Hello,

We run a haunted-house attraction with its own small workshop. For the séance tables we need a life-size human skull, without the lower jaw, that has display eyes. The eyes should look about, change their pupils and blink. Visitors wave a hand left, right, up or down about 100 mm in front of the face, and the skull answers with another look and a recorded line that can be heard a metre away. They stand at the table and look down on it. They should not see what reads the hand, nor an obvious join across the face.

We will build ten a year ourselves. Parts and material should stay under €120 a skull, and we have no money for tooling that only pays off in hundreds.

Each skull stands in a niche 230 mm deep, 170 mm wide and 180 mm high, with an open back for the lead. It should weigh no more than 600 g, because the actors pick it up with one hand. It is used indoors only, at 15 to 30 °C, for up to eight hours an evening. Power comes from the adapters we already own: 5 V, 2 A, with a USB-A outlet. There should be no battery.

People are rough with props. It must take a 100 N grip on a cheek arch, a 50 N knock on a front tooth and a 50 N tug on the lead without breaking.

We change the recordings between shows, so staff must be able to get inside by hand, without tools. Any electronic module that fails should be replaceable in our workshop.

Regards,
Workshop, props and effects

# The design

## What the séance table asks for

An adult skull is about 200 mm long, 145 mm wide and 160 mm high, which fits the niche. Everything must go inside it, and the lead must leave at the back. The eyes move only as pictures, so there are no motors or bearings. The load cases are the grip, the knock and the tug. Ten a year and €120 a skull rule out moulds and custom electronics, so I use bought modules on simple boards.

Below, y runs back from the front teeth and z up from the table.

## Choices that set the layout

| Question | Taken | Alternative | Why it loses |
|---|---|---|---|
| Shell | filament printing | cast resin | a silicone mould at perhaps €400 adds €40 to each of ten skulls |
| Eyes | round 1.28 inch displays, 32.4 mm active | round 2.1 inch, 53 mm active | with centres 62 mm apart, only 9 mm is left for both borders and the nose |
| | | square 1.54 inch | the largest round eye is 27.7 mm |
| Opening | upright cut at y = 135 | level cut under the skull cap | its line crosses the forehead, in full view |
| Hand sensor | inside the nose | in the forehead | needs a visible hole |
| Sound supply | 5 V direct | controller's 3.3 V regulator | 1.7 V × 0.45 A = 0.77 W of heat, and 700 mA peaks against its 600 mA |

The cut lies near the widest part of the head. The opening is 118 mm wide between the peg bosses, so displays, sensor, speaker and a 96 mm wide tray all go in from behind.

## A shell that is printed with its seats

Both halves are beige PLA with a nominal 4.5 mm braincase wall. The face half prints upright on its teeth and mastoids, with supports, so the layers run level round the face. The rear half prints on its cut face. The tray and speaker seats lie at 38.1 and 23.4 mm, which are whole 0.3 mm layers.

**Grip on the arch.** The bar is about 5 mm thick and 9 mm high, and roughly 35 mm of it stands free. Treated as pinned at both ends and loaded in the middle, it sees 100 × 35/4 = 875 N·mm. Its section modulus is π × 9 × 5²/32 = 22 mm³, so the stress is 40 MPa. Solid PLA takes about 50 MPa along its layers, and here the layers run along the bar.

**Knock on a tooth.** The second incisor is about 6.3 by 6.6 mm where it leaves the gum, 9 mm above the blow. 50 × 9 = 450 N·mm over 27 mm³ gives 17 MPa. This pulls across the layers, where I count on only about 25 MPa. That is the price of printing the face upright.

## Eyes in uneven sockets

The displays turn 20° outward with the sockets and 14° upward, toward a standing visitor. Each 38 mm board enters from inside with 0.5 mm of play all round and rests on a ledge that overlaps it by 0.8 mm. Hot glue holds it, and alcohol frees it for repair.

The bony rim is not round, so a gap of roughly 3 to 8 mm remains round the glass. A printed ring would need that same uneven outline. Black hot-melt laid from the front fills it and laps the glass edge.

## A sensor that sees out but stays hidden

The gesture board measures 20 by 15 mm and lies behind the nose. Its chip looks through a 4.9 by 3.4 mm window, flush with the back of one nostril at y = 24. Further back it would see less past the rim and the dividing wall; further forward it would show. The pocket opens toward the braincase as a funnel, so that a finger can place the board.

## Sound through the base

A 36 mm, 8 ohm speaker lies over a 26 by 30 mm opening in the base. The skull stands on its teeth and mastoids, so the opening stays clear of the table. The face needs no grille, but the sound reaches the visitor by way of the tabletop.

## Closing by hand

Two 5.8 mm pegs, 130 mm apart, align the halves. Each is glued into the face half. In the rear half one enters a 6.2 mm hole and the other a slot 7 mm long, which takes up error in their spacing. Four pairs of 6 × 3 mm magnets hold the halves together. Screws would hold harder, but staff would need a tool.

Magnets that open by hand can also open when an actor lifts the skull by the back of the head, and the face half then drops. So a 3 mm locking pin passes from each side through the rear half and its peg. Its 6 mm head sits in an 8 mm recess, which leaves fingernails 1 mm above and below the head, but only 0.5 mm in front, where the face half begins. The pin weighs under 0.2 g, so a light push fit in the peg keeps it in.

The face half and its contents weigh about 410 g. Shaken at five times gravity they pull with some 20 N, or 10 N a pin. Each pin rests in the rear half on both sides of its peg, 8.5 mm apart: 10 × 8.5/4 = 21 N·mm over 2.65 mm³ gives 8 MPa across the layers, against about 25.

The memory card faces backward at y = 145, behind the cut, so fingers reach it once the rear half is off.

## Power and leads

At full volume the sound module takes 450 mA, the displays and sensor 95 mA and the controller 100 mA. That is 645 mA, or 3.2 W. If all peaks coincide, 700 + 195 + 340 = 1,235 mA, within the adapter's 2 A. A separate 1 A regulator on the interface board is to feed displays and sensor, and loses 1.7 × 0.095 = 0.16 W. It isn't in the model yet, and must be added to the board and the parts list before boards are etched.

The displays share six lines and need one select line each. A splitter board therefore brings two seven-wire leads down to one eight-wire trunk. Display, sensor and speaker leads are soldered to their modules and end in keyed plugs on the tray. The 3.3 V sensor and spare ports have five ways, so their plugs do not fit the four-way 5 V port.

The USB lead is tied to a post on the tray, so a tug goes into the tray and not into the socket, as long as the tie grips. The tie's slot leaves two post walls of 1.75 mm. The lead's middle is 8 mm above the slot's lower edge, so overall bending there is 50 × 8/50 = 8 MPa, and bending of each wall adds 25 × 1/3.6 = 7 MPa. The total is 15 MPa across the layers.

## What each piece is made of

| Piece | Count | Material | Process |
|---|---|---|---|
| Face half, rear half | 1 each | PLA | filament printing |
| Pegs | 2 | PLA | printed upright and solid, drilled for the locking pins |
| Locking pins | 2 | PLA | printed upright on their heads, solid |
| Tray | 1 | PLA | printed flat, no supports |
| Interface and splitter boards | 1 each | FR4 | etched, drilled, soldered |
| Eye beads | 2 | black EVA hot-melt | laid in place |
| Displays, sensor, controller, sound module, speaker | 2 displays, 1 of each other | – | bought |
| Memory card, magnets, screws, sockets, plugs, lead, grommet, tie | – | – | bought |

## Assembly and service

1. Glue pegs and magnets into the rims, checking the poles. Once the glue is hard, close the empty halves and drill each peg 3 mm through the hole in the side of the rear half.
2. Glue in the displays from behind and lay the beads from the front.
3. Glue in the sensor and the speaker.
4. Build up the tray on the bench with boards, controller, card and short leads.
5. Slide the tray in from behind. Four 2.9 × 13 screws enter from below.
6. Plug in the display, sensor and speaker leads. Pass the USB lead through the rear half, plug it into the controller and tie it to its post. Fit the slit grommet round it, close the back and push in the two locking pins.

For service the two locking pins come out first. The rear half then pulls straight off and stays threaded on the lead.

## Check against the brief

| Target | Verdict |
|---|---|
| Niche 230 × 170 × 180 mm | met: about 200 × 145 × 160 mm, lead out at the back |
| 600 g | 525 g estimated; to be weighed |
| 5 V, 2 A, USB-A, no battery | met: 0.65 A at full volume, 1.24 A if all peaks coincide |
| Moving, blinking eyes | to be tested: the displays can draw every motion, but the controller's software is still to be written |
| Four hand directions at 100 mm | to be tested; light reflected inside the nostril must be nulled |
| Sensor hidden, no join across the face | join met: the cut is at y = 135; sensor to be checked from standing height |
| Heard at 1 m | to be tested; the speaker faces down |
| 100 N on an arch | to be tested: 40 MPa against about 50, the thinnest margin |
| 50 N on a tooth | to be tested: 17 MPa across the layers |
| 50 N on the lead | to be tested: 15 MPa in the post; the lead may slip in its tie |
| Opens without tools | to be tested: the locking pins must come out by finger and thumb, or their recesses be widened; pegs and magnets then part by hand |
| Modules replaceable | met: plugs, screws and hot glue; a display also needs a new bead |
| Indoors, 15 to 30 °C, eight hours | to be tested: 3.2 W over about 0.08 m² at 8 W/m²K warms the shell by some 5 K; PLA softens near 60 °C, so keep it away from spotlights |
| Ten a year | met by processes that need no tooling |
| €120 | not costed; printing, stock modules and simple boards serve it, but parts and material must be priced before release |

One danger remains for the actors: if the locking pins are forgotten or worn loose, only the magnets hold, and the face half can drop when the skull is lifted by the back of the head. Staff must put both pins back after every change of recordings, and replace a pin that slides in without a push. The lock is still to be tested: before any skull goes to the actors, the pins must hold when a complete skull is lifted and shaken by the back of the head, face down.

design.py (build123d, millimetres) builds the pieces and their assembly, and ends with product, the parts list, where each made piece names the folder of its shop programs. Its other words: bodies: what moves as one, the first standing still; joins: how the copies of a body hold; joints: a tree, each at 0 in the pose drawn; cables: drawn only; order: each copy with the way it comes from, and how far; show: about six seconds of the product at work; in_place: wound, tied or threaded where it sits; yearly: how many are made in a year; spec: the ratings, loads, sizes and flows of such a product. Part 1 of 2:

FILE: design.py
import functools
import math

from build123d import *


# ================================================================ the bone: y = 0 at the front teeth, z = 0 on the table
# Sections of the skin, from the palate up the face and over the crown. Each is the frame of a spline that runs from the
# middle of the face round one side to the middle of the base
SECTIONS = [
    # middle of the palate
    [(0, 27, 18), (1, 27, 18), (2, 28, 18), (3, 28, 18), (4, 29, 18), (5, 31, 18), (5, 32, 18), (6, 34, 18), (6, 35, 18), (6, 37, 18),
     (6, 39, 18), (6, 40, 18), (5, 42, 18), (5, 43, 18), (4, 45, 18), (3, 46, 18), (2, 46, 18), (1, 47, 18), (0, 47, 18)],
    # edge of the palate
    [(0, 19, 18), (2, 20, 18), (5, 21, 18), (7, 22, 18), (10, 25, 18), (11, 28, 18), (14, 32, 17), (15, 36, 17), (16, 41, 17), (16, 45, 17),
     (16, 49, 17), (15, 51, 17), (14, 53, 17), (11, 54, 18), (9, 54, 18), (8, 54, 18), (5, 54, 18), (2, 54, 18), (0, 54, 18)],
    # inner gum
    [(0, 12, 11), (3, 12, 11), (7, 13, 11), (10, 15, 11), (13, 19, 10), (15, 23, 9), (17, 28, 8), (17, 34, 7), (19, 40, 6), (20, 47, 6),
     (20, 52, 6), (21, 55, 7), (20, 56, 9), (17, 56, 13), (14, 55, 15), (10, 56, 18), (7, 55, 18), (4, 56, 18), (0, 57, 18)],
    # crest of the gum
    [(0, 3, 11), (4, 5, 11), (9, 5, 11), (15, 9, 10), (20, 13, 10), (24, 19, 8), (26, 25, 6), (27, 34, 5), (28, 40, 5), (29, 46, 5),
     (29, 52, 6), (25, 55, 7), (22, 57, 8), (18, 57, 12), (15, 57, 15), (11, 57, 18), (8, 57, 18), (4, 57, 18), (0, 59, 18)],
    # outer gum
    [(0, 2, 16), (4, 2, 17), (10, 4, 16), (16, 7, 15), (21, 12, 14), (25, 19, 12), (28, 25, 11), (30, 32, 10), (31, 39, 10), (31, 46, 10),
     (30, 53, 10), (28, 57, 10), (24, 60, 11), (20, 60, 13), (16, 60, 16), (12, 58, 18), (8, 58, 20), (4, 58, 19), (0, 60, 19)],
    # tooth roots
    [(0, 5, 21), (4, 6, 22), (10, 7, 21), (16, 10, 21), (21, 15, 21), (25, 21, 19), (29, 27, 16), (31, 33, 15), (31, 40, 14), (31, 47, 14),
     (30, 54, 15), (28, 58, 15), (24, 62, 15), (20, 65, 17), (16, 62, 19), (12, 59, 21), (8, 58, 22), (4, 58, 22), (0, 59, 22)],
    # floor of the nose
    [(0, 6, 27), (4, 9, 27), (10, 13, 27), (16, 14, 26), (20, 19, 26), (26, 25, 24), (31, 29, 22), (35, 32, 22), (32, 40, 22), (29, 47, 21),
     (28, 54, 21), (27, 59, 22), (23, 65, 20), (19, 68, 20), (16, 65, 23), (12, 61, 25), (8, 59, 26), (4, 59, 26), (0, 59, 26)],
    # lower edge of the cheek
    [(0, 9, 30), (5, 10, 31), (12, 13, 31), (16, 16, 31), (22, 23, 29), (28, 29, 29), (38, 30, 27), (49, 31, 24), (53, 41, 26), (58, 52, 29),
     (50, 46, 28), (34, 49, 28), (27, 62, 26), (24, 71, 27), (18, 71, 28), (13, 67, 31), (9, 65, 31), (3, 64, 31), (0, 64, 30)],
    # cheek
    [(0, 10, 36), (4, 11, 36), (12, 13, 36), (16, 19, 36), (21, 25, 35), (31, 27, 35), (39, 27, 34), (47, 32, 32), (54, 44, 32), (64, 67, 31),
     (59, 64, 31), (40, 48, 34), (31, 61, 32), (33, 75, 31), (28, 81, 29), (20, 79, 29), (14, 76, 32), (7, 75, 33), (0, 75, 32)],
    # lower rim of the socket
    [(0, 10, 44), (5, 10, 44), (11, 15, 43), (15, 23, 43), (22, 24, 42), (32, 24, 41), (39, 26, 41), (47, 32, 40), (54, 44, 39), (63, 69, 39),
     (58, 63, 39), (42, 49, 42), (36, 63, 39), (40, 77, 34), (44, 90, 27), (33, 92, 24), (19, 88, 24), (9, 84, 26), (0, 83, 26)],
    # tip of the nasal bones
    [(0, 7, 52), (4, 9, 51), (8, 15, 51), (11, 23, 52), (20, 26, 50), (29, 28, 49), (41, 31, 48), (49, 33, 47), (53, 42, 46), (56, 55, 44),
     (51, 54, 44), (46, 53, 46), (41, 62, 47), (44, 81, 39), (59, 99, 30), (51, 100, 23), (33, 98, 22), (15, 94, 20), (0, 93, 20)],
    # middle of the socket
    [(0, 13, 59), (4, 14, 59), (7, 20, 59), (8, 24, 59), (19, 28, 59), (30, 31, 56), (41, 34, 55), (51, 37, 55), (53, 42, 54), (53, 49, 53),
     (51, 52, 53), (47, 55, 53), (44, 65, 53), (50, 84, 44), (61, 105, 34), (56, 110, 20), (39, 108, 14), (17, 100, 14), (0, 100, 14)],
    # bridge of the nose
    [(0, 20, 68), (3, 20, 68), (6, 24, 68), (9, 27, 68), (19, 30, 67), (31, 34, 66), (41, 36, 64), (51, 39, 65), (53, 43, 64), (53, 48, 63),
     (51, 52, 63), (48, 57, 63), (46, 67, 59), (58, 86, 50), (62, 111, 37), (56, 121, 20), (42, 118, 12), (20, 110, 9), (0, 108, 10)],
    # root of the nose
    [(0, 23, 76), (4, 24, 77), (8, 25, 77), (12, 27, 77), (20, 30, 77), (30, 33, 76), (40, 36, 77), (49, 39, 76), (53, 44, 74), (52, 50, 72),
     (51, 54, 72), (49, 60, 70), (51, 71, 67), (63, 90, 57), (66, 116, 42), (57, 129, 22), (43, 128, 10), (21, 118, 7), (0, 117, 8)],
    # brow
    [(0, 23, 85), (5, 23, 85), (10, 23, 85), (17, 25, 86), (23, 26, 87), (32, 29, 88), (41, 33, 85), (48, 39, 83), (52, 45, 81), (52, 51, 80),
     (52, 58, 79), (54, 65, 77), (59, 75, 74), (66, 96, 64), (69, 122, 47), (60, 137, 24), (42, 136, 9), (22, 128, 5), (0, 126, 6)],
    # above the brow
    [(0, 24, 96), (5, 24, 96), (11, 25, 96), (17, 27, 96), (24, 30, 96), (32, 34, 95), (39, 40, 95), (45, 46, 93), (50, 54, 91), (52, 60, 88),
     (56, 65, 87), (60, 73, 84), (65, 85, 80), (70, 104, 71), (71, 127, 54), (62, 145, 27), (43, 143, 9), (20, 137, 4), (0, 136, 4)],
    # forehead
    [(0, 29, 110), (6, 29, 109), (12, 30, 109), (19, 32, 108), (26, 35, 108), (32, 39, 107), (40, 45, 105), (46, 51, 105), (52, 60, 102), (60, 66, 100),
     (63, 76, 97), (67, 87, 93), (70, 99, 88), (73, 117, 78), (72, 136, 60), (62, 155, 32), (42, 151, 9), (20, 146, 4), (0, 144, 4)],
    # top of the forehead
    [(0, 41, 130), (7, 42, 130), (14, 43, 130), (22, 44, 129), (30, 47, 128), (38, 51, 127), (47, 57, 124), (53, 62, 121), (60, 71, 116), (63, 80, 111),
     (67, 90, 106), (70, 99, 100), (73, 111, 94), (73, 127, 81), (71, 143, 61), (60, 160, 33), (42, 158, 12), (20, 152, 5), (0, 149, 4)],
    # front of the crown
    [(0, 66, 152), (8, 67, 152), (15, 67, 151), (24, 70, 149), (33, 72, 146), (41, 77, 143), (49, 83, 139), (55, 88, 134), (61, 95, 128), (66, 102, 121),
     (70, 110, 114), (71, 120, 108), (73, 128, 99), (72, 142, 84), (67, 157, 63), (57, 168, 37), (40, 166, 15), (20, 161, 7), (0, 159, 6)],
    # crown
    [(0, 104, 160), (7, 105, 160), (16, 107, 160), (27, 108, 158), (35, 110, 156), (43, 114, 152), (51, 118, 146), (56, 123, 141), (61, 129, 134), (65, 134, 126),
     (67, 141, 117), (68, 147, 109), (67, 154, 99), (65, 161, 83), (59, 171, 63), (49, 178, 41), (36, 176, 22), (19, 173, 13), (0, 170, 10)],
    # back of the crown
    [(0, 151, 161), (8, 151, 161), (16, 151, 159), (24, 151, 156), (33, 151, 151), (39, 152, 146), (45, 155, 139), (49, 159, 132), (53, 162, 123), (55, 165, 115),
     (56, 168, 107), (55, 172, 98), (54, 175, 89), (51, 179, 77), (46, 183, 60), (38, 186, 44), (29, 185, 31), (16, 183, 22), (0, 182, 19)],
    # upper back
    [(0, 182, 134), (6, 182, 134), (14, 181, 132), (22, 181, 128), (28, 181, 124), (32, 181, 119), (36, 181, 113), (39, 182, 106), (40, 183, 99), (41, 184, 92),
     (41, 185, 86), (41, 186, 79), (37, 189, 72), (35, 190, 63), (31, 192, 54), (25, 192, 44), (18, 192, 38), (9, 191, 32), (0, 191, 31)],
    # back
    [(0, 195, 101), (4, 195, 100), (8, 195, 99), (12, 195, 97), (15, 195, 95), (19, 195, 91), (21, 195, 88), (23, 195, 84), (25, 195, 79), (24, 196, 74),
     (24, 196, 70), (24, 196, 65), (21, 197, 61), (19, 197, 56), (16, 197, 53), (13, 197, 50), (9, 197, 47), (5, 197, 45), (0, 197, 44)],
    # cable exit
    [(0, 200, 70), (1, 200, 70), (3, 200, 70), (4, 200, 69), (5, 200, 68), (6, 200, 67), (7, 200, 66), (8, 200, 65), (8, 200, 63), (8, 200, 62),
     (8, 200, 61), (8, 200, 59), (7, 200, 58), (6, 200, 57), (5, 200, 56), (4, 200, 55), (3, 200, 54), (1, 200, 54), (0, 200, 54)],
]
SECTION_STEPS = [2, 2, 3, 4] + [5] * 9 + [4] * 4 + [5] * 4 + [4, 4]  # closer where the face has detail
ROUND_STEPS = 5

# Ridges (+) and hollows (-) on the skin: height, half width, line
RELIEF = {
    "middle of the forehead": (0.6, 8, [(0, 31, 113), (0, 48, 134), (0, 74, 150), (0, 95, 157)]),
    "boss of the forehead": (0.7, 14, [(19, 33, 108), (22, 37, 113)]),
    "notch of the brow": (-0.5, 1.5, [(13, 25, 84), (12, 25, 87)]),
    "nasal bone": (0.7, 2, [(3.5, 23, 73), (4, 18, 64), (4.5, 13, 55), (5, 11, 48)]),
    "side of the nose": (-0.5, 1.6, [(7, 24, 72), (7.5, 21, 62), (9, 17, 52)]),
    "rim of the nose": (1.2, 2.2, [(8, 13, 46), (12.5, 17, 42), (14.5, 17, 37), (14, 15, 32)]),
    "spine of the nose": (2.2, 2.2, [(0, 8, 28), (0, 7, 26)]),
    "sill of the nose": (0.6, 1.8, [(1, 7, 27), (4, 9, 27), (7, 10, 28)]),
    "middle of the jaw": (0.8, 1.1, [(0, 6, 24), (0, 4, 20), (0, 3, 14)]),
    "hollow under the nose": (-0.7, 3, [(4, 8, 24), (10, 10, 24)]),
    "root of the first incisor": (0.5, 2.2, [(5, 4, 18), (5, 5, 21)]),
    "root of the second incisor": (0.5, 2, [(12, 7, 17), (11, 8, 21)]),
    "gum between the incisors": (0.7, 1.3, [(8.5, 5, 16), (8.5, 5, 14)]),
    "root of the canine": (1.2, 2.8, [(18, 11, 17), (18, 13, 22), (17, 16, 28)]),
    "root of the first premolar": (0.8, 1.9, [(23, 18, 14), (23, 19, 19), (22, 21, 24)]),
    "root of the second premolar": (0.5, 1.9, [(27, 25, 11), (27, 26, 17)]),
    "furrow before the canine": (-0.6, 1.5, [(15, 9, 18), (14, 10, 22), (15, 15, 29)]),
    "furrow behind the canine": (-0.6, 1.2, [(21, 15, 15), (21, 17, 22)]),
    "hollow of the cheek": (-1.3, 5.5, [(25, 25, 28), (29, 27, 32)]),
    "mouth of the cheek's nerve": (-1, 2, [(27, 26, 36), (26, 25, 34)]),
    "knob of the cheek": (0.9, 2.6, [(38, 28, 34), (43, 31, 27)]),
    "line of the temple": (0.4, 5, [(51, 47, 83), (54, 57, 98), (59, 80, 118), (64, 115, 124), (62, 150, 110), (62, 160, 80)]),
    "root of the arch": (1.5, 6, [(60, 100, 36), (65, 112, 39), (67, 126, 44)]),
    "hollow of the jaw joint": (-2.5, 5, [(45, 97, 22), (53, 99, 25)]),
    "mastoid": (3, 9, [(62, 124, 28), (57, 123, 18)]),
    "wing behind the palate": (3.5, 3.5, [(21, 63, 16), (22, 68, 22)]),
    "back of the nose": (-2, 3.5, [(7, 60, 24), (7, 62, 27)]),
    "condyle": (4, 5, [(15, 99, 14), (20, 109, 9)]),
    "line of the neck": (0.8, 8, [(0, 189, 30), (24, 181, 28), (46, 163, 27)]),
}
# The tips of the mastoids, on which it stands: drop, half width, line
MASTOID = (18, 10, [(53, 119, 16), (52, 126, 14)])

# Fine seams of the bone: depth, how far each wanders, and its line on one side
SEAM_WIDTH, SEAM_STEP, SEAM_WAVE, SEAM_OVER = 1, 2, 11, 0.6
SEAMS_ACROSS = {
    "crown": (0.25, 0.3, [(0, 106, 160), (13, 106, 159), (25, 104, 156), (40, 98, 148), (51, 90, 137), (59, 80, 122), (62, 76, 105), (61, 74, 88), (56, 72, 72)]),
    "root of the nose": (0.4, 0, [(0, 23, 77), (3, 24, 77), (6, 25, 74), (9, 26, 75), (13, 27, 76)]),
    "back of the head": (0.25, 0.6, [(0, 192, 102), (14, 191, 96), (28, 188, 82), (44, 178, 60), (55, 160, 42), (62, 145, 36)]),
}
SEAMS_ALONG = {
    "between the nasal bones": (0.25, 0, [(0, 23, 76), (0, 20, 68), (0, 14, 60), (0, 10, 54), (0, 9, 51)]),
    "middle of the jaw": (0.25, 0, [(0, 5, 25), (0, 4.5, 22), (0, 3.5, 19), (0, 2.5, 15)]),
    "top of the head": (0.25, 0.6, [(0, 108, 160), (0, 140, 158), (0, 165, 143), (0, 183, 122), (0, 191, 104)]),
}
SEAMS_PAIRED = {
    "side of the nasal bone": (0.25, 0, [(6, 24, 73), (6, 21, 64), (7, 17, 54), (8, 13, 46)]),
    "cheek": (0.4, 0, [(31, 26, 43), (33, 26, 39), (37, 27, 35), (41, 28, 34), (42, 30, 29), (42, 34, 23)]),
    "outer rim of the socket": (0.25, 0, [(46, 39, 74), (50, 42, 76), (52, 47, 76), (52, 54, 73)]),
    "temple": (0.25, 0.3, [(57, 75, 72), (64, 92, 75), (70, 112, 73), (71, 128, 62), (68, 139, 48), (63, 143, 38)]),
}
NERVE, NERVE_WAY, NERVE_D, NERVE_DEPTH = (27, 26.5, 35.5), (0.3, 0.8, 0.5), 3, 4  # opening in the cheek
EAR, EAR_SIZE, EAR_DEPTH = (63, 110, 27), (7, 9), 6

# Teeth. A shape's rows: height, width and thickness as shares of the tooth's, and how far its root is set back
CHISEL = [(0, 0.64, 0.2, 0), (0.02, 0.86, 0.33, 0), (0.1, 0.99, 0.52, 0), (0.28, 1.01, 0.8, 0), (0.5, 1, 1.02, 0), (0.7, 0.9, 1.06, 0), (0.86, 0.74, 0.86, 0.5), (1, 0.5, 0.5, 1.5)]
BLADE = [(0, 0.36, 0.18, 0), (0.03, 0.68, 0.36, 0), (0.12, 0.94, 0.6, 0), (0.3, 1.02, 0.88, 0), (0.5, 1, 1.02, 0), (0.68, 0.9, 1.04, 0), (0.85, 0.74, 0.84, 1), (1, 0.5, 0.5, 2.5)]
FANG = [(0, 0.25, 0.18, 0), (0.04, 0.58, 0.42, 0), (0.13, 0.88, 0.7, 0), (0.3, 1.02, 0.94, 0), (0.5, 1, 1.02, 0), (0.7, 0.92, 1, 0), (0.86, 0.76, 0.8, 1), (1, 0.5, 0.5, 2.5)]
GRINDER = [(0, 0.56, 0.56, 0), (0.04, 0.78, 0.76, 0), (0.14, 0.95, 0.92, 0), (0.3, 1.02, 1.02, 0), (0.48, 0.98, 0.98, 0), (0.66, 0.88, 0.9, 0), (0.84, 0.76, 0.76, 0.5), (1, 0.55, 0.5, 1)]
TEETH = [  # x and y of the tip, heading, width, thickness, length, lean, shape
    (4.5, 1.2, 4, 8, 7, 20, 16, CHISEL),
    (12.6, 3, 21, 6.6, 6.4, 19, 15, BLADE),
    (18.6, 8.6, 48, 7.4, 8, 19, 10, FANG),
    (21.3, 16.2, 64, 7.4, 8.6, 15, 4, GRINDER),
    (23.4, 24, 75, 7.2, 8.6, 13, 4, GRINDER),
    (24.4, 33.2, 82, 10.2, 10, 12, 2, GRINDER),
    (25, 43.8, 88, 10, 10, 12, 2, GRINDER),
]
TOOTH_FULLNESS, TOOTH_WEDGE = 2.6, 0.035  # a tooth narrows toward the palate by that share a millimetre

# Cheek arch: y, then x and z of its middle, thickness, height
ARCH = [(52, 52.5, 36, 2.5, 6), (59, 57.5, 35, 5, 13.5), (67, 62, 35, 5.5, 12), (76, 62.5, 35, 5, 9), (86, 62, 35, 5, 9), (95, 60, 35, 7, 9.5), (103, 58, 36, 13, 11), (112, 59, 38, 14, 12), (120, 60, 40, 8, 7)]
ARCH_SEAM, ARCH_SEAM_SLANT, ARCH_SEAM_DEPTH = (61, 67, 35), 25, 0.3  # it runs round the arch, down and back

# Nose opening: x and z of one side, in three runs that meet at the tip of the nasal bone and in the notch beside it
NOSE_TOP = [(0, 54.5), (2.8, 50.5), (5, 46.8), (6.5, 45)]
NOSE_SIDE = [(8.3, 46), (10.3, 44), (12.3, 41), (13.5, 36), (12, 32), (8, 29.5), (3.5, 28.2), (0, 27.8)]
NOSE_BACK = 24  # near enough to the opening for both apertures of the sensor to see 25 degrees or more each way
SEPTUM, CREST = 2.5, 4.5  # thickness of the dividing wall, and of the crest on the floor under it
SEPTUM_BLADE = [(14, 58), (13, 46), (13, 36), (42, 36), (42, 58)]  # y, z
CREST_LINE = [(5, 24), (16, 32), (27, 33), (27, 24)]  # y, z
STEP, STEP_LINE = 34, [(22.5, 22), (22.5, 32.5), (27, 40), (32, 40), (32, 22)]  # width, and y, z of the step across the back of both nostrils
ROOF, ROOF_LINE = 12, [(18, 62), (18, 50), (46, 50), (46, 62)]  # width, and y, z of the flat roof behind the nasal bones

# Eye sockets, in the plane of the glass
EYE = (31, 34, 63)
EYE_TURN, EYE_TILT = 20, 14
# Every 15 degrees, upward from the outer side: the socket's radius, and how high the bead stands over the glass at its wall
SOCKET = [(20.5, 1.5), (20.5, 2.5), (21.5, 3.5), (21.5, 5), (20.5, 6), (20.5, 6.5), (21.5, 7.5), (23, 8), (24, 7.5), (26, 6), (25, 3.5), (23.5, 1.5),
          (23.5, 1.5), (23.5, 1.5), (23.5, 1.5), (24, 1), (23.5, 1.5), (23.5, 2), (23, 2.5), (22.5, 2.5), (22, 2.5), (21.5, 2), (20.5, 1.5), (20.5, 1.5)]
SOCKET_FLOOR = -0.8
BEAD_LIP, BEAD_CROWN, BEAD_CREASE = 17.2, 1.5, 1.1
BEAD_PLAY = 0.1
BEAD_WAVES = [(11, 0.3), (19, 0.2)]  # of its outer edge: how many, how high
# Lumps of the bead: angle, place across it (0 at the glass), radius, height
LUMPS = [(5, 0.5, 1.6, 0.7), (24, 0.6, 2, 0.8), (42, 0.3, 1.8, 0.9), (70, 0.3, 2, 0.7), (97, 0.2, 2.4, 1.3), (116, 0.15, 1.6, 1), (140, 0.12, 1.8, 1.4), (150, 0.6, 2.4, 0.8),
         (178, 0.5, 1.8, 1), (190, 0.85, 1.6, 0.9), (204, 0.3, 1.5, 1), (218, 0.45, 1.4, 0.9), (231, 0.25, 1.4, 1), (258, 0.45, 1.5, 1.3), (271, 0.3, 1.3, 1), (281, 0.6, 1.4, 1.1),
         (293, 0.35, 1.4, 1.1), (312, 0.6, 1.8, 0.9), (334, 0.7, 1.5, 1)]

# ================================================================ inside the bone
WALL, SPLIT = 4.5, 135
# The braincase's floor and front, as SECTIONS; from the section above the brow on, the room follows the skin
ROOM_FLOOR = [
    [(0, 62, 38), (2, 62, 38), (4, 62, 38), (6, 63, 38), (8, 64, 38), (9, 65, 38), (10, 66, 38), (11, 67, 38), (12, 69, 38), (12, 70, 38),
     (12, 71, 38), (11, 73, 38), (10, 74, 38), (9, 75, 38), (8, 76, 38), (6, 77, 38), (4, 78, 38), (2, 78, 38), (0, 78, 38)],
    [(0, 52, 41), (4, 52, 41), (8, 52, 41), (13, 52, 41), (18, 53, 41), (22, 55, 41), (26, 57, 41), (29, 60, 41), (31, 63, 41), (32, 66, 41),
     (33, 70, 40), (34, 74, 39), (36, 79, 37), (40, 85, 34), (43, 92, 30), (33, 94, 27), (19, 91, 27), (9, 88, 29), (0, 87, 29)],
    [(0, 47, 58), (5, 47, 58), (10, 47, 58), (16, 48, 58), (22, 49, 58), (28, 50, 58), (33, 52, 57), (37, 55, 56), (39, 58, 55), (40, 61, 55),
     (40, 64, 54), (41, 69, 53), (44, 77, 50), (50, 89, 45), (58, 106, 34), (53, 111, 22), (38, 110, 17), (16, 103, 17), (0, 102, 17)],
    [(0, 41, 81), (5, 41, 81), (10, 42, 81), (16, 45, 81), (22, 47, 81), (29, 49, 80), (35, 51, 79), (40, 54, 77), (43, 57, 75), (45, 60, 73),
     (46, 63, 72), (47, 67, 70), (50, 76, 67), (59, 93, 58), (62, 118, 44), (54, 129, 24), (41, 128, 13), (21, 119, 10), (0, 118, 11)],
]
ABOVE_BROW = 15
PRINT_PLAY = 0.4  # on each side of what lies in a printed seat

RIM_BOSS_D, RIM_BOSS_LENGTH, RIM_MIDDLE = 12, 11, 80  # each boss runs out into the wall, away from the rim's middle
MAGNETS = [(side * x, z) for x, z in ((44, 137), (45, 21)) for side in (-1, 1)]
MAGNET_D, MAGNET_T, MAGNET_HOLE, MAGNET_BED = 6, 3, 6.4, 0.3  # each is set flush with the rim on a bed of glue, opposite poles facing
PEGS = [(side * 65, RIM_MIDDLE) for side in (-1, 1)]
PEG_D, PEG_LENGTH, PEG_SUNK, LEAD_IN = 5.8, 14, 7, 0.5
PEG_HOLE, PEG_SLIDE, PEG_SLOT = 6, 6.2, 7  # pushed into the face half; sliding in the rear half, where one hole is a slot
# Locking pins, from the sides through the rear half and the pegs: how far behind the split, and how far out their heads sit
LOCK_D, LOCK_LENGTH, LOCK_HEAD, LOCK_HOLE, LOCK_BEHIND, LOCK_SEAT = 3, 10, (6, 2.5), 3.2, 3.5, 70

# Display: round 1.28 inch TFT module with seven pads on its tab
GLASS_D, GLASS_T, ACTIVE_D, GLASS_TAIL = 35.6, 2, 32.4, (15, 20.3)
DISPLAY_D, DISPLAY_TAB, DISPLAY_HOLES, DISPLAY_PADS_AT = 38, (23, 26.5), (9.5, 20.5), 24.5
DISPLAY_RELIEF = (17.2, DISPLAY_TAB[1] - 0.5)  # the ledge stands clear of the glass's tail and of the solder joints
DISPLAY_PLAY, DISPLAY_SEAT, DISPLAY_LEAD_IN, DISPLAY_WAY = 0.5, 3, 1, 38
PCB = 1.6
PITCH, PIN, PIN_LENGTH, SPACER = 2.54, 0.64, 6, 2.5  # 0.1 inch pads and headers
JOINT_D, JOINT_FRONT, JOINT_BACK = 1.8, 1, 0.5  # a wire goes through its pad from behind, and is soldered and clipped in front
GRIP = 0.04  # by which a socket is tighter than what is plugged into it

# Gesture sensor: its chip is uppermost, flush with the back of the right nostril, and looks past the dividing wall
SENSOR_AT, SENSOR_SIZE, SENSOR_CHIP, CHIP_OFF, SENSOR_PADS_AT = (7.5, 33.5), (20, 15), (3.9, 2.4, 1.4), 4.5, 5.5
SENSOR_PARTS_AT, CHIP_PART = 2.5, (0.8, 1.6, 0.6)  # a row of 0603 resistors and capacitors
SENSOR_Y, WINDOW_PLAY = NOSE_BACK + SENSOR_CHIP[2], 0.5
SENSOR_RELIEF, SENSOR_RELIEF_AT = (16, 6, 1.4), 4  # behind the step, for those parts and the solder joints; its roof slopes, to print unsupported
# The pocket opens into the braincase as a funnel: distance behind the seat, and how far sides, floor and roof have moved out or up
SENSOR_WAY = [(0, 0, 0, 0), (2.5, 0, 0, 2.5), (7.5, 1, 0, 7.5), (43, 10, 11, 43)]

SPEAKER_D, SPEAKER_T, SPEAKER_RIM, SPEAKER_MAGNET = 36, 5.5, 2.2, 14
SPEAKER_AT, SPEAKER_BOSS_D, SPEAKER_SUNK, SPEAKER_TAGS = (0, 114, 23.4), 43, 1.5, (6, -12.5)
BASE_HOLE = (26, 30)

# Tray, on four floor bosses; its seats, like the speaker's, lie at whole layers of 0.3
TRAY_Z, TRAY_T, STANDOFF, STANDOFF_D = 38.1, 3, 9, 5.5
TRAY_OUTLINE = [(32, 89), (48, 100), (48, 151), (8, 157), (8, 186)]
FLOOR_BOSSES = [(side * 26, y) for y in (96, 127) for side in (-1, 1)]
FLOOR_BOSS_D, SPIGOT_D, SPIGOT, UNDER_HEAD, HEAD_WELL, SCREW_HOLE = 11, 8.2, 0.9, 2.1, 6.2, 3.4
WEB_Y, WEB_Z = 76, 34  # webs run forward from the front bosses into the slope of the floor
TRAY_BOSS_D, TRAY_BOSS, TRAY_PILOT, BOARD_PILOT = 7, 8.6, 2.3, 1.7
TRAY_SCREW, BOARD_SCREW = (2.9, 13, 5.5, 2.4), (2.2, 9.5, 4.2, 1.8)  # thread, length, head, its height
TIE_Y, TIE_POST, TIE_BAND, TIE_BELOW = 181, 7, (2.5, 1), 4
TIE_RIB = [(116, 0), (116, 6), (145, 8), (TIE_Y, 17), (TIE_Y, 0)]  # y, z: takes a pull on the lead from the post to the rear screws

# Boards: middle on the tray, size, screw holes, and ports as (ways, x, y, turn)
BOARD_Z, BOARD_HOLE, BOARD_CORNER = TRAY_Z + TRAY_T + STANDOFF, 2.7, 2
INTERFACE_AT, INTERFACE_SIZE = (0, 119), (46, 56)
INTERFACE_HOLES = [(x, y) for x in (-19.5, 19.5) for y in (-24.5, 24.5)]
# the sensor's port and the spare one have a fifth, empty way, so that no 3.3 V module's plug goes into the sound module's 5 V port
INTERFACE_PORTS = {"displays": (8, -16.5, 9, 90), "sensor": (5, 16.5, -13.5, 90), "sound": (4, 16.5, 0, 90), "spare": (5, 16.5, 14, 90)}
SPLITTER_AT, SPLITTER_SIZE = (-36, 125), (22, 50)
SPLITTER_HOLES = [(x, y) for x in (-7.5, 7.5) for y in (-21.5, 21.5)]
SPLITTER_PORTS = {"trunk": (8, 2, 3, 90), "left eye": (7, 0, -15.5, 0), "right eye": (7, 0, -9, 0)}
SOUND_AT, SOUND_SIZE, SOUND_HOLES = (36, 125), (20, 40), [(-7, -17), (7, 1)]
SOUND_PORTS = {"serial": (4, -4, -6, 90), "speaker": (2, 3, -16, 0)}
CARD, CARD_HOLDER, CARD_OUT = (11, 15, 1), (14, 14.5, 2), 2.5  # microSD

# JST PH sockets and plugs
PH_PITCH, PH_ENDS, PH_WIDE, PH_HIGH, PH_MATED, PH_WALL, PH_FLOOR = 2, 3.9, 4.5, 6, 8, 0.6, 1.5
PH_PIN, PH_PIN_LENGTH, PH_HOLE, PH_OFF_MIDDLE, PH_KEY = 0.5, 3.4, 0.75, 0.55, 1.6

# Controller: Feather outline, USB-C toward the back; its pin rows as (ways, x, y)
FEATHER, FEATHER_HOLES = (22.86, 50.8), (17.78, 45.72)
STRIPS = {"long": (16, -4 * PITCH, 0), "short": (12, 4 * PITCH, -2 * PITCH)}
STRIP_HIGH, STRIP_HOLE, STRIP_PIN_LENGTH = 8.5, 1, 3
RADIO = (15.4, 20.5, 2.4)
USB_SOCKET, USB_SHELL, USB_OVERHANG = (8.9, 3.2, 7.4), (8.3, 2.5, 6.6), 1.2  # USB Type-C: wide, high, long
USB_GRIP, USB_RELIEF, USB_A_GRIP, USB_A_SHELL = (12, 6.5, 17), (6, 6), (15, 8, 20), (12, 4.5, 12)  # USB Type-A
FEATHER_Z = BOARD_Z + PCB + STRIP_HIGH + SPACER
USB_Y, USB_Z = INTERFACE_AT[1] + FEATHER[1] / 2 + USB_OVERHANG, FEATHER_Z + PCB + USB_SOCKET[1] / 2
LEAD_D, WIRE_D = 4, 1
GROMMET_Y, GROMMET_HOLE, GROMMET_PANEL, GROMMET_D, GROMMET_LIP = 195.5, 14, 2.5, 17, 2
LEAD_END = (19, 236, USB_A_GRIP[1] / 2)

ON_TOP, BELOW = (Align.CENTER, Align.CENTER, Align.MIN), (Align.CENTER, Align.CENTER, Align.MAX)


# ================================================================ splines and lofts
def blend(frame, steps):
    """Points on the cubic spline of a frame; the frame's first and last points only steer its ends."""
    spots = [(i, k / n) for i, n in enumerate(steps) for k in range(n)] + [(len(steps) - 1, 1)]
    shares = lambda t: ((1 - t) ** 3, 3 * t**3 - 6 * t**2 + 4, 3 * (t + t**2 - t**3) + 1, t**3)
    return [tuple(sum(s * v for s, v in zip(shares(t), values)) / 6 for values in zip(*frame[i:i + 4])) for i, t in spots]


def run(frame, steps):
    """The same, from the frame's first point to its last."""
    beyond = lambda end, before: tuple(2 * a - b for a, b in zip(end, before))
    return blend([beyond(frame[0], frame[1]), *frame, beyond(frame[-1], frame[-2])], steps)


def stepped(line, step):
    return run(line, [math.ceil(math.dist(a, b) / step) for a, b in zip(line, line[1:])])


def other(point):
    """The point on the other side of the head."""
    return (-point[0], *point[1:])


def bell(distance, half_width):
    return math.exp(-(distance / half_width) ** 2)


def oval(wide, deep, fullness=2, count=12):
    """Points round an oval; fullness 2 is an ellipse."""
    full = lambda v: math.copysign(abs(round(v, 9)) ** (2 / fullness), v)
    return [(-wide / 2 * full(math.sin(k * math.tau / count)), deep / 2 * full(math.cos(k * math.tau / count))) for k in range(count)]


def close_sections(sections, section_steps, round_steps):
    """Sections of one side, set closely between the given ones."""
    rows = [blend([other(s[1]), *s, other(s[-2])], [round_steps] * (len(s) - 1)) for s in sections]
    return [list(row) for row in zip(*(run(column, section_steps) for column in zip(*rows)))]


def outward(sections, i, j):
    """The normal at point j of section i."""
    row = [other(sections[i][1]), *sections[i], other(sections[i][-2])]
    along = Vector(sections[min(i + 1, len(sections) - 1)][j]) - Vector(sections[max(i - 1, 0)][j])
    return (Vector(row[j + 2]) - Vector(row[j])).cross(along).normalized()


def loft_rings(rings):
    """A solid through flat rings of points, each drawn as two splines."""
    def closed(ring):
        half, points = len(ring) // 2, [Vector(p) for p in (*ring, ring[0])]
        ways = [(points[1] - points[-2]) / 2, (points[half + 1] - points[half - 1]) / 2]
        return Wire([Edge.make_spline(points[k:k + half + 1], ends, parameters=list(range(half + 1)), scale=False) for k, ends in ((0, ways), (half, ways[::-1]))])

    return Solid.make_loft([closed(ring) for ring in rings])


def loft_both_sides(sections):
    """A solid through the sections of one side and their mirror image; the first and the last are flat."""
    splines = [Edge.make_spline(row, [Vector(row[1][0], 0, 0), Vector(-row[-2][0], 0, 0)], parameters=list(range(len(row))), scale=False) for row in sections]
    side = Shell.make_loft([Wire([spline]) for spline in splines]).face()
    ends = [Face(Wire([spline, spline.mirror(Plane.YZ)])) for spline in (splines[0], splines[-1])]
    return Solid(Shell([side, side.mirror(Plane.YZ), *ends])).fix()


def paired(shapes):
    return [copy for shape in shapes for copy in (shape, shape.mirror(Plane.YZ))]


# ================================================================ the skull
@functools.cache
def skin_sections():
    """The close sections, with the ridges, hollows and mastoids laid on."""
    plain = close_sections(SECTIONS, SECTION_STEPS, ROUND_STEPS)
    *marks, mastoid = [(high, wide, stepped(line, wide / 3)) for high, wide, line in (*RELIEF.values(), MASTOID)]
    height = lambda point, high, wide, line: high * bell(min(math.dist(point, p) for p in line), wide)

    def raised(i, j):
        point = plain[i][j]
        return tuple(Vector(point) + outward(plain, i, j) * sum(height(point, *mark) for mark in marks) - Vector(0, 0, height(point, *mastoid)))

    return [plain[0], *([raised(i, j) for j in range(len(plain[i]))] for i in range(1, len(plain) - 1)), plain[-1]]


def on_skin(point):
    """The nearest point of the skin, and the normal there."""
    sections, near = skin_sections(), (abs(point.X), point.Y, point.Z)
    _, i, j = min((math.dist(near, p), i, j) for i, row in enumerate(sections) for j, p in enumerate(row))
    foot, normal = Vector(sections[i][j]), outward(sections, i, j)
    if point.X < 0:
        foot, normal = Vector(other(tuple(foot))), Vector(other(tuple(normal)))
    return point - normal * (point - foot).dot(normal), normal


def seam(depth, wander, line):
    """The cutter of a seam: a V that follows the skin."""
    spots = [on_skin(Vector(p)) for p in stepped(line, SEAM_STEP)]
    rails, along = [[], [], []], 0
    for k, (point, normal) in enumerate(spots):
        before, after = spots[max(k - 1, 0)][0], spots[min(k + 1, len(spots) - 1)][0]
        across, along = (after - before).cross(normal).normalized(), along + (point - before).length
        phase = math.tau * along / SEAM_WAVE
        tip = point + across * wander * (math.sin(phase) + math.sin(0.37 * phase)) - normal * depth
        lips = [tip + (normal * depth + across * side * SEAM_WIDTH / 2) * (1 + SEAM_OVER / depth) for side in (-1, 1)]
        for rail, corner in zip(rails, (tip, *lips)):
            rail.append(corner)
    edges = [Edge.make_spline(rail, parameters=list(range(len(rail)))) for rail in rails]
    flanks = [Face.make_surface_from_curves(a, b) for a, b in zip(edges, edges[1:] + edges[:1])]
    return Solid(Shell([*flanks, *(Face(Wire.make_polygon([rail[end] for rail in rails])) for end in (0, -1))])).fix()


def tooth(x, y, heading, width, thickness, length, lean, shape):
    tip, slope = Plane((x, y, 0)).rotated((0, 0, heading)), math.tan(math.radians(lean))
    rows = run(shape, [4] * (len(shape) - 1))
    return loft_rings([[tip.from_local_coords((u * (1 - TOOTH_WEDGE * v), v + h * length * slope + back, h * length)) for u, v in oval(w * width, t * thickness, TOOTH_FULLNESS)] for h, w, t, back in rows])


def arch():
    """The right cheek arch, with the seam round it."""
    def bar(less):
        return loft_rings([[(x - v, y, z + u) for u, v in oval(high - 2 * less, thick - 2 * less)] for y, x, z, thick, high in run(ARCH, [2] * (len(ARCH) - 1))])

    with BuildPart() as groove:
        with Locations(Pos(ARCH_SEAM) * Rot(X=ARCH_SEAM_SLANT)):
            Box(12, SEAM_WIDTH - ARCH_SEAM_DEPTH, 20)
        add(bar(ARCH_SEAM_DEPTH), mode=Mode.SUBTRACT)
    with BuildPart() as whole:
        add(bar(0))
        add(groove.part, mode=Mode.SUBTRACT)
    return whole.part.solid()


def eye_plane(side):
    """The front of a display's glass; side is -1 on the left and 1 on the right."""
    turn, tilt = math.radians(side * EYE_TURN), math.radians(EYE_TILT)
    looks = (math.sin(turn) * math.cos(tilt), -math.cos(turn) * math.cos(tilt), math.sin(tilt))
    return Plane((side * EYE[0], *EYE[1:]), x_dir=(math.cos(turn), math.sin(turn), 0), z_dir=looks)


def socket_rim(steps=6):
    """Angle, radius and the bead's height, all round the right socket."""
    rim = blend([SOCKET[-1], *SOCKET, *SOCKET[:2]], [steps] * len(SOCKET))[:-1]
    angles = [k * math.tau / len(rim) for k in range(len(rim))]
    return [(angle, radius + sum(size * math.sin(count * angle) for count, size in BEAD_WAVES), high) for angle, (radius, high) in zip(angles, rim)]


def tabbed_disc(diameter, tab, play=0):
    """The outline of a display's glass or board; tab is its width and how far it reaches."""
    with BuildSketch() as outline:
        Circle(diameter / 2 + play)
        Rectangle(tab[0] + 2 * play, tab[1] + play, align=(Align.CENTER, Align.MIN))
    return outline.sketch


def eye_room():
    """The right socket, the ledge for the display, and its way in from behind."""
    with BuildPart() as room:
        with BuildSketch(Plane.XY.offset(SOCKET_FLOOR)) as socket:
            with BuildLine():
                Spline([(radius * math.cos(angle), radius * math.sin(angle)) for angle, radius, _ in socket_rim()], periodic=True)
            make_face()
        extrude(socket.sketch, amount=20, dir=(0, 0, 1))
        extrude(Pos(Z=-GLASS_T) * tabbed_disc(GLASS_D, DISPLAY_RELIEF, PRINT_PLAY), amount=GLASS_T + SOCKET_FLOOR + PRINT_PLAY)
        wide = DISPLAY_PLAY + DISPLAY_LEAD_IN
        rows = [(0, DISPLAY_PLAY), (DISPLAY_SEAT, DISPLAY_PLAY), (DISPLAY_SEAT + 2 * DISPLAY_LEAD_IN, wide), (DISPLAY_WAY, wide)]
        loft([Pos(Z=-GLASS_T - depth) * tabbed_disc(DISPLAY_D, DISPLAY_TAB, play) for depth, play in rows], ruled=True)
    return eye_plane(1) * room.part


def nose_room():
    """The nose with its dividing wall, the sensor's window and seat, and its way in from behind."""
    with BuildPart() as walls:
        for profile, thick in ((SEPTUM_BLADE, SEPTUM), (CREST_LINE, CREST), (ROOF_LINE, ROOF), (STEP_LINE, STEP)):
            with BuildPart() as wall:
                with BuildSketch(Plane.YZ) as blade:
                    Polygon(*profile, align=None)
                extrude(blade.sketch, amount=thick / 2, both=True)
                fillet(wall.edges(), min(0.4 * thick, 2))
    with BuildPart() as room:
        with BuildSketch(Plane.XZ) as opening:
            with BuildLine():
                for side in (NOSE_TOP, [NOSE_TOP[-1], NOSE_SIDE[0]], NOSE_SIDE):
                    Spline(side)
                    Spline([other(p) for p in side])
            make_face()
        extrude(opening.sketch, amount=NOSE_BACK, dir=(0, 1, 0))
        add(walls.part, mode=Mode.SUBTRACT)
        wide, high = (size + 2 * PRINT_PLAY for size in SENSOR_SIZE)
        funnel = []
        for depth, sides, floor, roof in SENSOR_WAY:
            with BuildSketch(sensor_plane().offset(-depth)) as section:
                with Locations((0, -(floor + roof) / 2)):
                    Rectangle(wide + 2 * sides, high + roof - floor)
            funnel.append(section.sketch)
        loft(funnel, ruled=True)
        with Locations(sensor_plane().location * Pos(0, -CHIP_OFF)):
            Box(*(size + 2 * WINDOW_PLAY for size in SENSOR_CHIP[:2]), 2 * SENSOR_CHIP[2], align=ON_TOP)
        wide, high, deep = SENSOR_RELIEF
        with BuildSketch(Plane.YZ.offset(SENSOR_AT[0])) as relief:
            with Locations((SENSOR_Y, SENSOR_AT[1] - SENSOR_RELIEF_AT)):
                Polygon((0, -high / 2), (0, high / 2 + deep), (-deep, high / 2), (-deep, -high / 2), align=None)
        extrude(relief.sketch, amount=wide / 2, both=True)
    return room.part


def sensor_plane():
    """The sensor's seat, with its y downward."""
    return Plane((SENSOR_AT[0], SENSOR_Y, SENSOR_AT[1]), x_dir=(-1, 0, 0), z_dir=(0, -1, 0))


def on_split(x, z, way):
    """A place on the split, with its z toward the back (way 1) or toward the face (-1)."""
    return Plane((x, SPLIT, z), x_dir=(1, 0, 0), z_dir=(0, way, 0)).location


@functools.cache
def braincase():
    """The room inside, less the bosses on the rim."""
    inner = [[tuple(Vector(p) - outward(SECTIONS, i, j) * WALL) for j, p in enumerate(SECTIONS[i])] for i in range(ABOVE_BROW, len(SECTIONS) - 1)]
    sections = [*ROOM_FLOOR, *inner, [(x, y - WALL, z) for x, y, z in SECTIONS[-1]]]
    with BuildPart() as room:
        add(loft_both_sides(close_sections(sections, [3] * (len(sections) - 1), 2)))
        with BuildSketch(Plane.XZ.offset(-SPLIT)) as bosses:
            for x, z in MAGNETS + PEGS:
                with Locations(Pos(x, z) * Rot(Z=math.degrees(math.atan2(z - RIM_MIDDLE, x))) * Pos(RIM_BOSS_D / 2)):
                    SlotCenterToCenter(RIM_BOSS_D, RIM_BOSS_D)
        extrude(bosses.sketch, amount=RIM_BOSS_LENGTH, both=True, mode=Mode.SUBTRACT)
    return room.part


@functools.cache
def bone():
    """The whole skin with its seams, before it is hollowed and split."""
    with BuildPart() as whole:
        add(loft_both_sides(skin_sections()))
        add([seam(depth, wander, [*map(other, line[:0:-1]), *line]) for depth, wander, line in SEAMS_ACROSS.values()], mode=Mode.SUBTRACT)
        add([seam(*along) for along in SEAMS_ALONG.values()] + paired(seam(*pair) for pair in SEAMS_PAIRED.values()), mode=Mode.SUBTRACT)
    return whole.part


def rim_holes(way, peg_hole, peg_depth):
    """Cuts the pockets for magnets and pegs into the half that is being built."""
    for places, diameter, depth in ((MAGNETS, MAGNET_HOLE, MAGNET_T + MAGNET_BED), (PEGS, peg_hole, peg_depth)):
        with Locations([on_split(x, z, -way) for x, z in places]):
            CounterSinkHole(diameter / 2, diameter / 2 + LEAD_IN, depth, 90)


def make_face_half():
    with BuildPart() as room:
        add(braincase())
        with Locations([(x, y, TRAY_Z) for x, y in FLOOR_BOSSES]):
            Cylinder(FLOOR_BOSS_D / 2, TRAY_Z, align=BELOW, mode=Mode.SUBTRACT)
            Cone(SPIGOT_D / 2, SPIGOT_D / 2 - SPIGOT, SPIGOT, align=ON_TOP, mode=Mode.SUBTRACT)
        with Locations([(x, y, WEB_Z) for x, y in FLOOR_BOSSES[:2]]):
            Box(FLOOR_BOSS_D, FLOOR_BOSSES[0][1] - WEB_Y, WEB_Z, align=(Align.CENTER, Align.MAX, Align.MAX), mode=Mode.SUBTRACT)
        with BuildSketch() as shelf:
            with Locations(SPEAKER_AT[:2]):
                Circle(SPEAKER_BOSS_D / 2)
            side = [(FLOOR_BOSSES[1][0], WEB_Y), FLOOR_BOSSES[1], (SPEAKER_BOSS_D / 2, SPEAKER_AT[1])]
            Polygon(*side, *map(other, side[::-1]), align=None)
        extrude(shelf.sketch, amount=SPEAKER_AT[2] + SPEAKER_SUNK, mode=Mode.SUBTRACT)
    with BuildPart() as half:
        add(bone())
        split(bisect_by=Plane(on_split(0, 0, -1)))
        split(bisect_by=Plane.XY)
        add(paired([arch(), *(tooth(*sizes) for sizes in TEETH)]))
        add(room.part, mode=Mode.SUBTRACT)
        add(paired([eye_room()]), mode=Mode.SUBTRACT)
        add(nose_room(), mode=Mode.SUBTRACT)
        # nerve openings and ears
        with BuildPart(mode=Mode.PRIVATE) as openings:
            with Locations(Plane(NERVE, z_dir=NERVE_WAY)):
                Cylinder(NERVE_D / 2, 2 * NERVE_DEPTH)
            with BuildSketch(Plane(EAR, x_dir=(0, 1, 0), z_dir=(1, 0, 0))) as ear:
                SlotOverall(EAR_SIZE[1], EAR_SIZE[0], rotation=90)
            extrude(ear.sketch, amount=EAR_DEPTH, both=True)
        add(paired(openings.solids()), mode=Mode.SUBTRACT)
        # the opening of the base, and the speaker's seat over it
        with BuildSketch(Plane(SPEAKER_AT)) as opening:
            Ellipse(BASE_HOLE[0] / 2, BASE_HOLE[1] / 2)
        extrude(opening.sketch, amount=-SPEAKER_AT[2], mode=Mode.SUBTRACT)
        with Locations(SPEAKER_AT):
            Cylinder(SPEAKER_D / 2 + PRINT_PLAY, SPEAKER_T, align=ON_TOP, mode=Mode.SUBTRACT)
        # the tray's screws go in from below
        with Locations([Pos(x, y) * Rot(X=180) for x, y in FLOOR_BOSSES]):
            CounterBoreHole(SCREW_HOLE / 2, HEAD_WELL / 2, TRAY_Z - UNDER_HEAD, TRAY_Z + 2 * SPIGOT)
        rim_holes(-1, PEG_HOLE, PEG_SUNK)
    return half.part


def make_rear_half():
    with BuildPart() as half:
        add(bone())
        split(bisect_by=Plane(on_split(0, 0, 1)))
        add(braincase(), mode=Mode.SUBTRACT)
        peg_depth = PEG_LENGTH - PEG_SUNK + 1
        rim_holes(1, PEG_SLIDE, peg_depth)
        with BuildSketch(on_split(*PEGS[1], 1)) as slot:
            SlotOverall(PEG_SLOT, PEG_SLIDE)
        extrude(slot.sketch, amount=peg_depth, dir=(0, 1, 0), mode=Mode.SUBTRACT)
        # the locking pins' holes, with a recess for head and fingernail
        with Locations([lock_place(side) for side in (-1, 1)]):
            Cylinder(LOCK_HOLE / 2, LOCK_LENGTH + 3, align=BELOW, mode=Mode.SUBTRACT)
            Cylinder(LOCK_HEAD[0] / 2 + 1, WALL, align=ON_TOP, mode=Mode.SUBTRACT)
        # the grommet's hole, spot-faced on both sides
        with Locations(grommet_place()):
            Cylinder(GROMMET_HOLE / 2, 4 * WALL, mode=Mode.SUBTRACT)
            Cylinder(GROMMET_D / 2 + 1.5, WALL, align=BELOW, mode=Mode.SUBTRACT)
            with Locations((0, 0, GROMMET_PANEL)):
                Cylinder(GROMMET_D / 2 + 1.5, WALL, align=ON_TOP, mode=Mode.SUBTRACT)
    return half.part


def grommet_place():
    return Plane((0, GROMMET_Y, USB_Z), x_dir=(1, 0, 0), z_dir=(0, 1, 0)).location


def lock_place(side):
    """The seat of a locking pin's head, with its z outward."""
    return Plane((side * LOCK_SEAT, SPLIT + LOCK_BEHIND, RIM_MIDDLE), x_dir=(0, 1, 0), z_dir=(side, 0, 0)).location


def make_peg():
    with BuildPart() as peg:
        Cylinder(PEG_D / 2, PEG_LENGTH, align=ON_TOP)
        chamfer(peg.edges().filter_by(GeomType.CIRCLE), LEAD_IN)
        with Locations(Pos(Z=PEG_SUNK + LOCK_BEHIND) * Rot(Y=90)):
            Cylinder((LOCK_D - GRIP) / 2, 2 * PEG_D, mode=Mode.SUBTRACT)
    return peg.part


def make_locking_pin():
    """The underside of its head is z = 0."""
    with BuildPart() as pin:
        Cylinder(LOCK_HEAD[0] / 2, LOCK_HEAD[1], align=ON_TOP)
        Cylinder(LOCK_D / 2, LOCK_LENGTH, align=BELOW)
        chamfer(pin.edges().group_by(Axis.Z)[0], LEAD_IN)
    return pin.part


# ================================================================ the eyes
def make_right_bead():
    """Black hot-melt between glass and socket, laid in two lumpy runs."""
    def section(angle, wall, high):
        at = lambda radius, z: Vector(radius * math.cos(angle), radius * math.sin(angle), z)
        flat = lambda degrees, share: (math.remainder(math.radians(degrees) - angle, math.tau) * GLASS_D / 2, share * (wall - BEAD_LIP))
        lumps = lambda share: sum(height * bell(math.dist(flat(degrees, across), (0, share * (wall - BEAD_LIP))), size) for degrees, across, size, height in LUMPS)
        wall -= BEAD_PLAY
        lip = BEAD_LIP - lumps(0) ** 2
        crease = BEAD_CREASE * min(1, (wall - BEAD_LIP) / 7) ** 2
        shares = [(1 - math.cos(k * math.pi / 16)) / 2 for k in range(17)]
        crown = lambda s: max(4 * s * (1 - s), 0) ** 0.45 * (BEAD_CROWN + lumps(s) - crease * bell(s - 0.5 - 0.12 * math.sin(5 * angle), 0.13))
        top = Edge.make_spline([at(lip + s * (wall - lip), high * s**1.3 + crown(s)) for s in shares], parameters=list(range(len(shares))))
        under = [at(wall, high), at(wall, SOCKET_FLOOR), at(GLASS_D / 2, SOCKET_FLOOR), at(GLASS_D / 2, 0), at(lip, 0)]
        return Wire([top, *(Edge.make_line(a, b) for a, b in zip(under, under[1:]))])

    sections = [section(*spot) for spot in socket_rim()]
    with BuildPart() as bead:
        add(Solid.make_loft([*sections, sections[0]]))
    return bead.part


def make_left_bead():
    with BuildPart() as bead:
        add(make_right_bead().mirror(Plane.YZ))
    return bead.part


def pin_row(ways, pitch=PITCH):
    return GridLocations(pitch, 1, ways, 1)


def header(ways):
    """Adds a pin header that points down from the present place."""
    Box(ways * PITCH, PITCH, SPACER, align=BELOW)
    with pin_row(ways):
        Box(PIN, PIN, SPACER + PIN_LENGTH, align=BELOW)


def solder_joints(ways):
    """Adds the joints of a lead's wires to a module whose front is at the present place."""
    with pin_row(ways):
        Cone(JOINT_D / 2, WIRE_D / 4, JOINT_FRONT, align=ON_TOP)
        with Locations((0, 0, -PCB)):
            Cone(WIRE_D / 2, JOINT_D / 2, JOINT_BACK, align=BELOW)


def make_display_glass():
    with BuildPart() as glass:
        Cylinder(GLASS_D / 2, GLASS_T, align=BELOW)
        extrude(Pos(Z=-GLASS_T) * tabbed_disc(GLASS_D, GLASS_TAIL), amount=GLASS_T / 2)
    return glass.part


def make_display_board():
    with BuildPart() as board:
        extrude(Pos(Z=-GLASS_T) * tabbed_disc(DISPLAY_D, DISPLAY_TAB), amount=-PCB)
        with Locations(DISPLAY_HOLES, other(DISPLAY_HOLES)):
            Hole(1, GLASS_T + PCB)
        with Locations((0, DISPLAY_PADS_AT, -GLASS_T)):
            solder_joints(7)
        with Locations((0, 2, -GLASS_T - PCB), (0, 14, -GLASS_T - PCB)), pin_row(6, 2):
            Box(*CHIP_PART, align=BELOW)
    return board.part


def make_gesture_sensor():
    with BuildPart() as sensor:
        Box(*SENSOR_SIZE, PCB, align=BELOW)
        with Locations((0, -CHIP_OFF)):
            Box(*SENSOR_CHIP, align=ON_TOP)
        with Locations((0, SENSOR_PARTS_AT)), pin_row(6, 2):
            Box(*CHIP_PART, align=ON_TOP)
        with Locations((0, SENSOR_PADS_AT)):
            solder_joints(4)
    return sensor.part


# ================================================================ tray and boards
def board_screw_spots():
    return [(at[0] + x, at[1] + y) for at, holes in ((INTERFACE_AT, INTERFACE_HOLES), (SPLITTER_AT, SPLITTER_HOLES), (SOUND_AT, SOUND_HOLES)) for x, y in holes]

def make_tray():
    """Its underside is z = 0; x and y are the skull's."""
    post_top = USB_Z - LEAD_D / 2 - TRAY_Z
    with BuildPart() as tray:
        with BuildSketch() as plate:
            Polygon(*TRAY_OUTLINE, *map(other, TRAY_OUTLINE[::-1]), align=None)
            fillet(plate.vertices(), 3)
        extrude(amount=TRAY_T)
        chamfer(tray.edges().group_by(Axis.Z)[0], 0.4)
        with Locations(board_screw_spots()):
            Cylinder(STANDOFF_D / 2, TRAY_T + STANDOFF, align=ON_TOP)
        with Locations(FLOOR_BOSSES):
            Cylinder(TRAY_BOSS_D / 2, TRAY_T + TRAY_BOSS, align=ON_TOP)
        with Locations([Pos(x, y) * Rot(X=180) for x, y in FLOOR_BOSSES]):
            CounterSinkHole(TRAY_PILOT / 2, SPIGOT_D / 2 + PRINT_PLAY, TRAY_T + TRAY_BOSS, 90)
        with Locations([(x, y, TRAY_T + STANDOFF) for x, y in board_screw_spots()]):
            CounterSinkHole(BOARD_PILOT / 2, BOARD_PILOT / 2 + 0.3, STANDOFF + 1, 90)
        # the post to which the USB lead is tied, and its rib
        with BuildSketch(Plane.YZ) as rib:
            Polygon(*TIE_RIB, align=None)
        extrude(rib.sketch, amount=TIE_POST / 2, both=True)
        with Locations((0, TIE_Y)):
            Box(TIE_POST, TIE_POST, post_top, align=ON_TOP)
        with Locations((0, TIE_Y, post_top - TIE_BELOW)):
            Box(TIE_POST, TIE_BAND[0] + 1, TIE_BAND[1] + 1, align=BELOW, mode=Mode.SUBTRACT)
    return tray.part


def port_place(port):
    """The middle of a port's row of pins, on top of its board."""
    _, x, y, turn = port
    return Pos(x, y, PCB) * Rot(Z=turn)


def bare_board(size, holes, ports):
    """A board with its screw holes and the pin holes of its ports, as a part of its own."""
    with BuildPart(mode=Mode.PRIVATE) as board:
        with BuildSketch():
            RectangleRounded(*size, BOARD_CORNER)
        extrude(amount=PCB)
        with Locations(holes):
            Hole(BOARD_HOLE / 2)
        for port in ports.values():
            with Locations(port_place(port)), pin_row(port[0], PH_PITCH):
                Hole(PH_HOLE / 2)
    return board.part


def make_interface_board():
    with BuildPart() as board:
        add(bare_board(INTERFACE_SIZE, INTERFACE_HOLES, INTERFACE_PORTS))
        for ways, x, y in STRIPS.values():
            with Locations(port_place((ways, x, y, 90))), pin_row(ways):
                Hole(STRIP_HOLE / 2)
    return board.part


def make_splitter_board():
    return bare_board(SPLITTER_SIZE, SPLITTER_HOLES, SPLITTER_PORTS)


def make_sound_module():
    with BuildPart() as module:
        add(bare_board(SOUND_SIZE, SOUND_HOLES, SOUND_PORTS))
        with Locations((4, -7, PCB)):
            Box(6, 6, 1, align=ON_TOP)
    return module.part


def make_card_holder():
    """Its mouth is at y = 0."""
    with BuildPart() as holder:
        Box(*CARD_HOLDER, align=(Align.CENTER, Align.MAX, Align.MIN))
        with Locations((0, CARD_OUT, CARD_HOLDER[2] / 2)):
            Box(*CARD[:2], CARD[2] - GRIP, align=(Align.CENTER, Align.MAX, Align.CENTER), mode=Mode.SUBTRACT)
    return holder.part


def make_memory_card():
    with BuildPart() as card:
        Box(*CARD, align=(Align.CENTER, Align.MAX, Align.CENTER))
        fillet(card.edges().filter_by(Axis.Z), 0.8)
    return card.part


def ph_length(ways):
    return (ways - 1) * PH_PITCH + PH_ENDS


def ph_plug(ways, shorter=0):
    """Drawn as it sits in its socket; the rib is its key."""
    with BuildPart() as plug:
        with Locations((0, -PH_OFF_MIDDLE, PH_MATED)):
            Box(ph_length(ways), PH_WIDE, PH_MATED - PH_HIGH, align=BELOW)
            Box(ph_length(ways) - 2 * PH_WALL - shorter, PH_WIDE - 2 * PH_WALL, PH_MATED - PH_FLOOR, align=BELOW)
            with Locations((0, PH_WIDE / 4)):
                Box(PH_KEY, PH_WIDE / 2, PH_HIGH, align=BELOW)
    return plug.part


def ph_socket(ways):
    with BuildPart() as socket:
        with Locations((0, -PH_OFF_MIDDLE)):
            Box(ph_length(ways), PH_WIDE, PH_HIGH, align=ON_TOP)
        add(ph_plug(ways, GRIP), mode=Mode.SUBTRACT)
        with pin_row(ways, PH_PITCH):
            Cylinder(PH_PIN / 2, PH_PIN_LENGTH, align=BELOW)
    return socket.part


def socket_strip(ways):
    with BuildPart() as strip:
        Box(ways * PITCH, PITCH, STRIP_HIGH, align=ON_TOP)
        with pin_row(ways):
            Box(PIN, PIN, STRIP_PIN_LENGTH, align=BELOW)
            with Locations((0, 0, STRIP_HIGH)):
                Box(PIN, PIN - GRIP, PIN_LENGTH + 0.5, align=BELOW, mode=Mode.SUBTRACT)
    return strip.part


def make_socket_2():
    return ph_socket(2)


def make_socket_4():
    return ph_socket(4)


def make_socket_5():
    return ph_socket(5)


def make_socket_7():
    return ph_socket(7)


def make_socket_8():
    return ph_socket(8)


def make_plug_2():
    return ph_plug(2)


def make_plug_4():
    return ph_plug(4)


def make_plug_5():
    return ph_plug(5)


def make_plug_7():
    return ph_plug(7)


def make_plug_8():
    return ph_plug(8)


def make_long_strip():
    return socket_strip(STRIPS["long"][0])


def make_short_strip():
    return socket_strip(STRIPS["short"][0])


def make_controller():
    with BuildPart() as board:
        with BuildSketch():
            RectangleRounded(*FEATHER, PITCH)
            with GridLocations(*FEATHER_HOLES, 2, 2):
                Circle(1.25, mode=Mode.SUBTRACT)
        extrude(amount=PCB)
        for ways, x, y in STRIPS.values():
            with Locations(Pos(x, y) * Rot(Z=90)):
                header(ways)
        # the unused battery socket, the regulator, and the reset and boot buttons
        with Locations((8, 14.5, PCB)):
            Box(6, 8, 4.8, align=ON_TOP)
        with Locations((1, 8, PCB), (-5, 14, PCB), (-5, 3, PCB)):
            Box(3, 4, 1.5, align=ON_TOP)
    return board.part


def make_radio_module():
    with BuildPart() as module:
        Box(*RADIO, align=ON_TOP)
        chamfer(module.edges().group_by(Axis.Z)[-1], 0.3)
    return module.part


def usb_place():
    """The mouth of the controller's socket, with its z toward the back."""
    return Plane((0, USB_Y, USB_Z), x_dir=(1, 0, 0), z_dir=(0, 1, 0)).location


def make_usb_socket():
    with BuildPart() as socket:
        for (wide, high, long), grip, mode in ((USB_SOCKET, 0, Mode.ADD), (USB_SHELL, GRIP, Mode.SUBTRACT)):
            with BuildSketch():
                RectangleRounded(wide, high - grip, 0.45 * high)
            extrude(amount=-long, mode=mode)
    return socket.part


def make_usb_c_plug():
    with BuildPart() as plug:
        for (wide, high, long), way in ((USB_SHELL, -1), (USB_GRIP, 1)):
            with BuildSketch():
                RectangleRounded(wide, high, 0.45 * high)
            extrude(amount=way * long)
        Cylinder(USB_RELIEF[0] / 2, USB_GRIP[2] + USB_RELIEF[1], align=ON_TOP)
    return plug.part
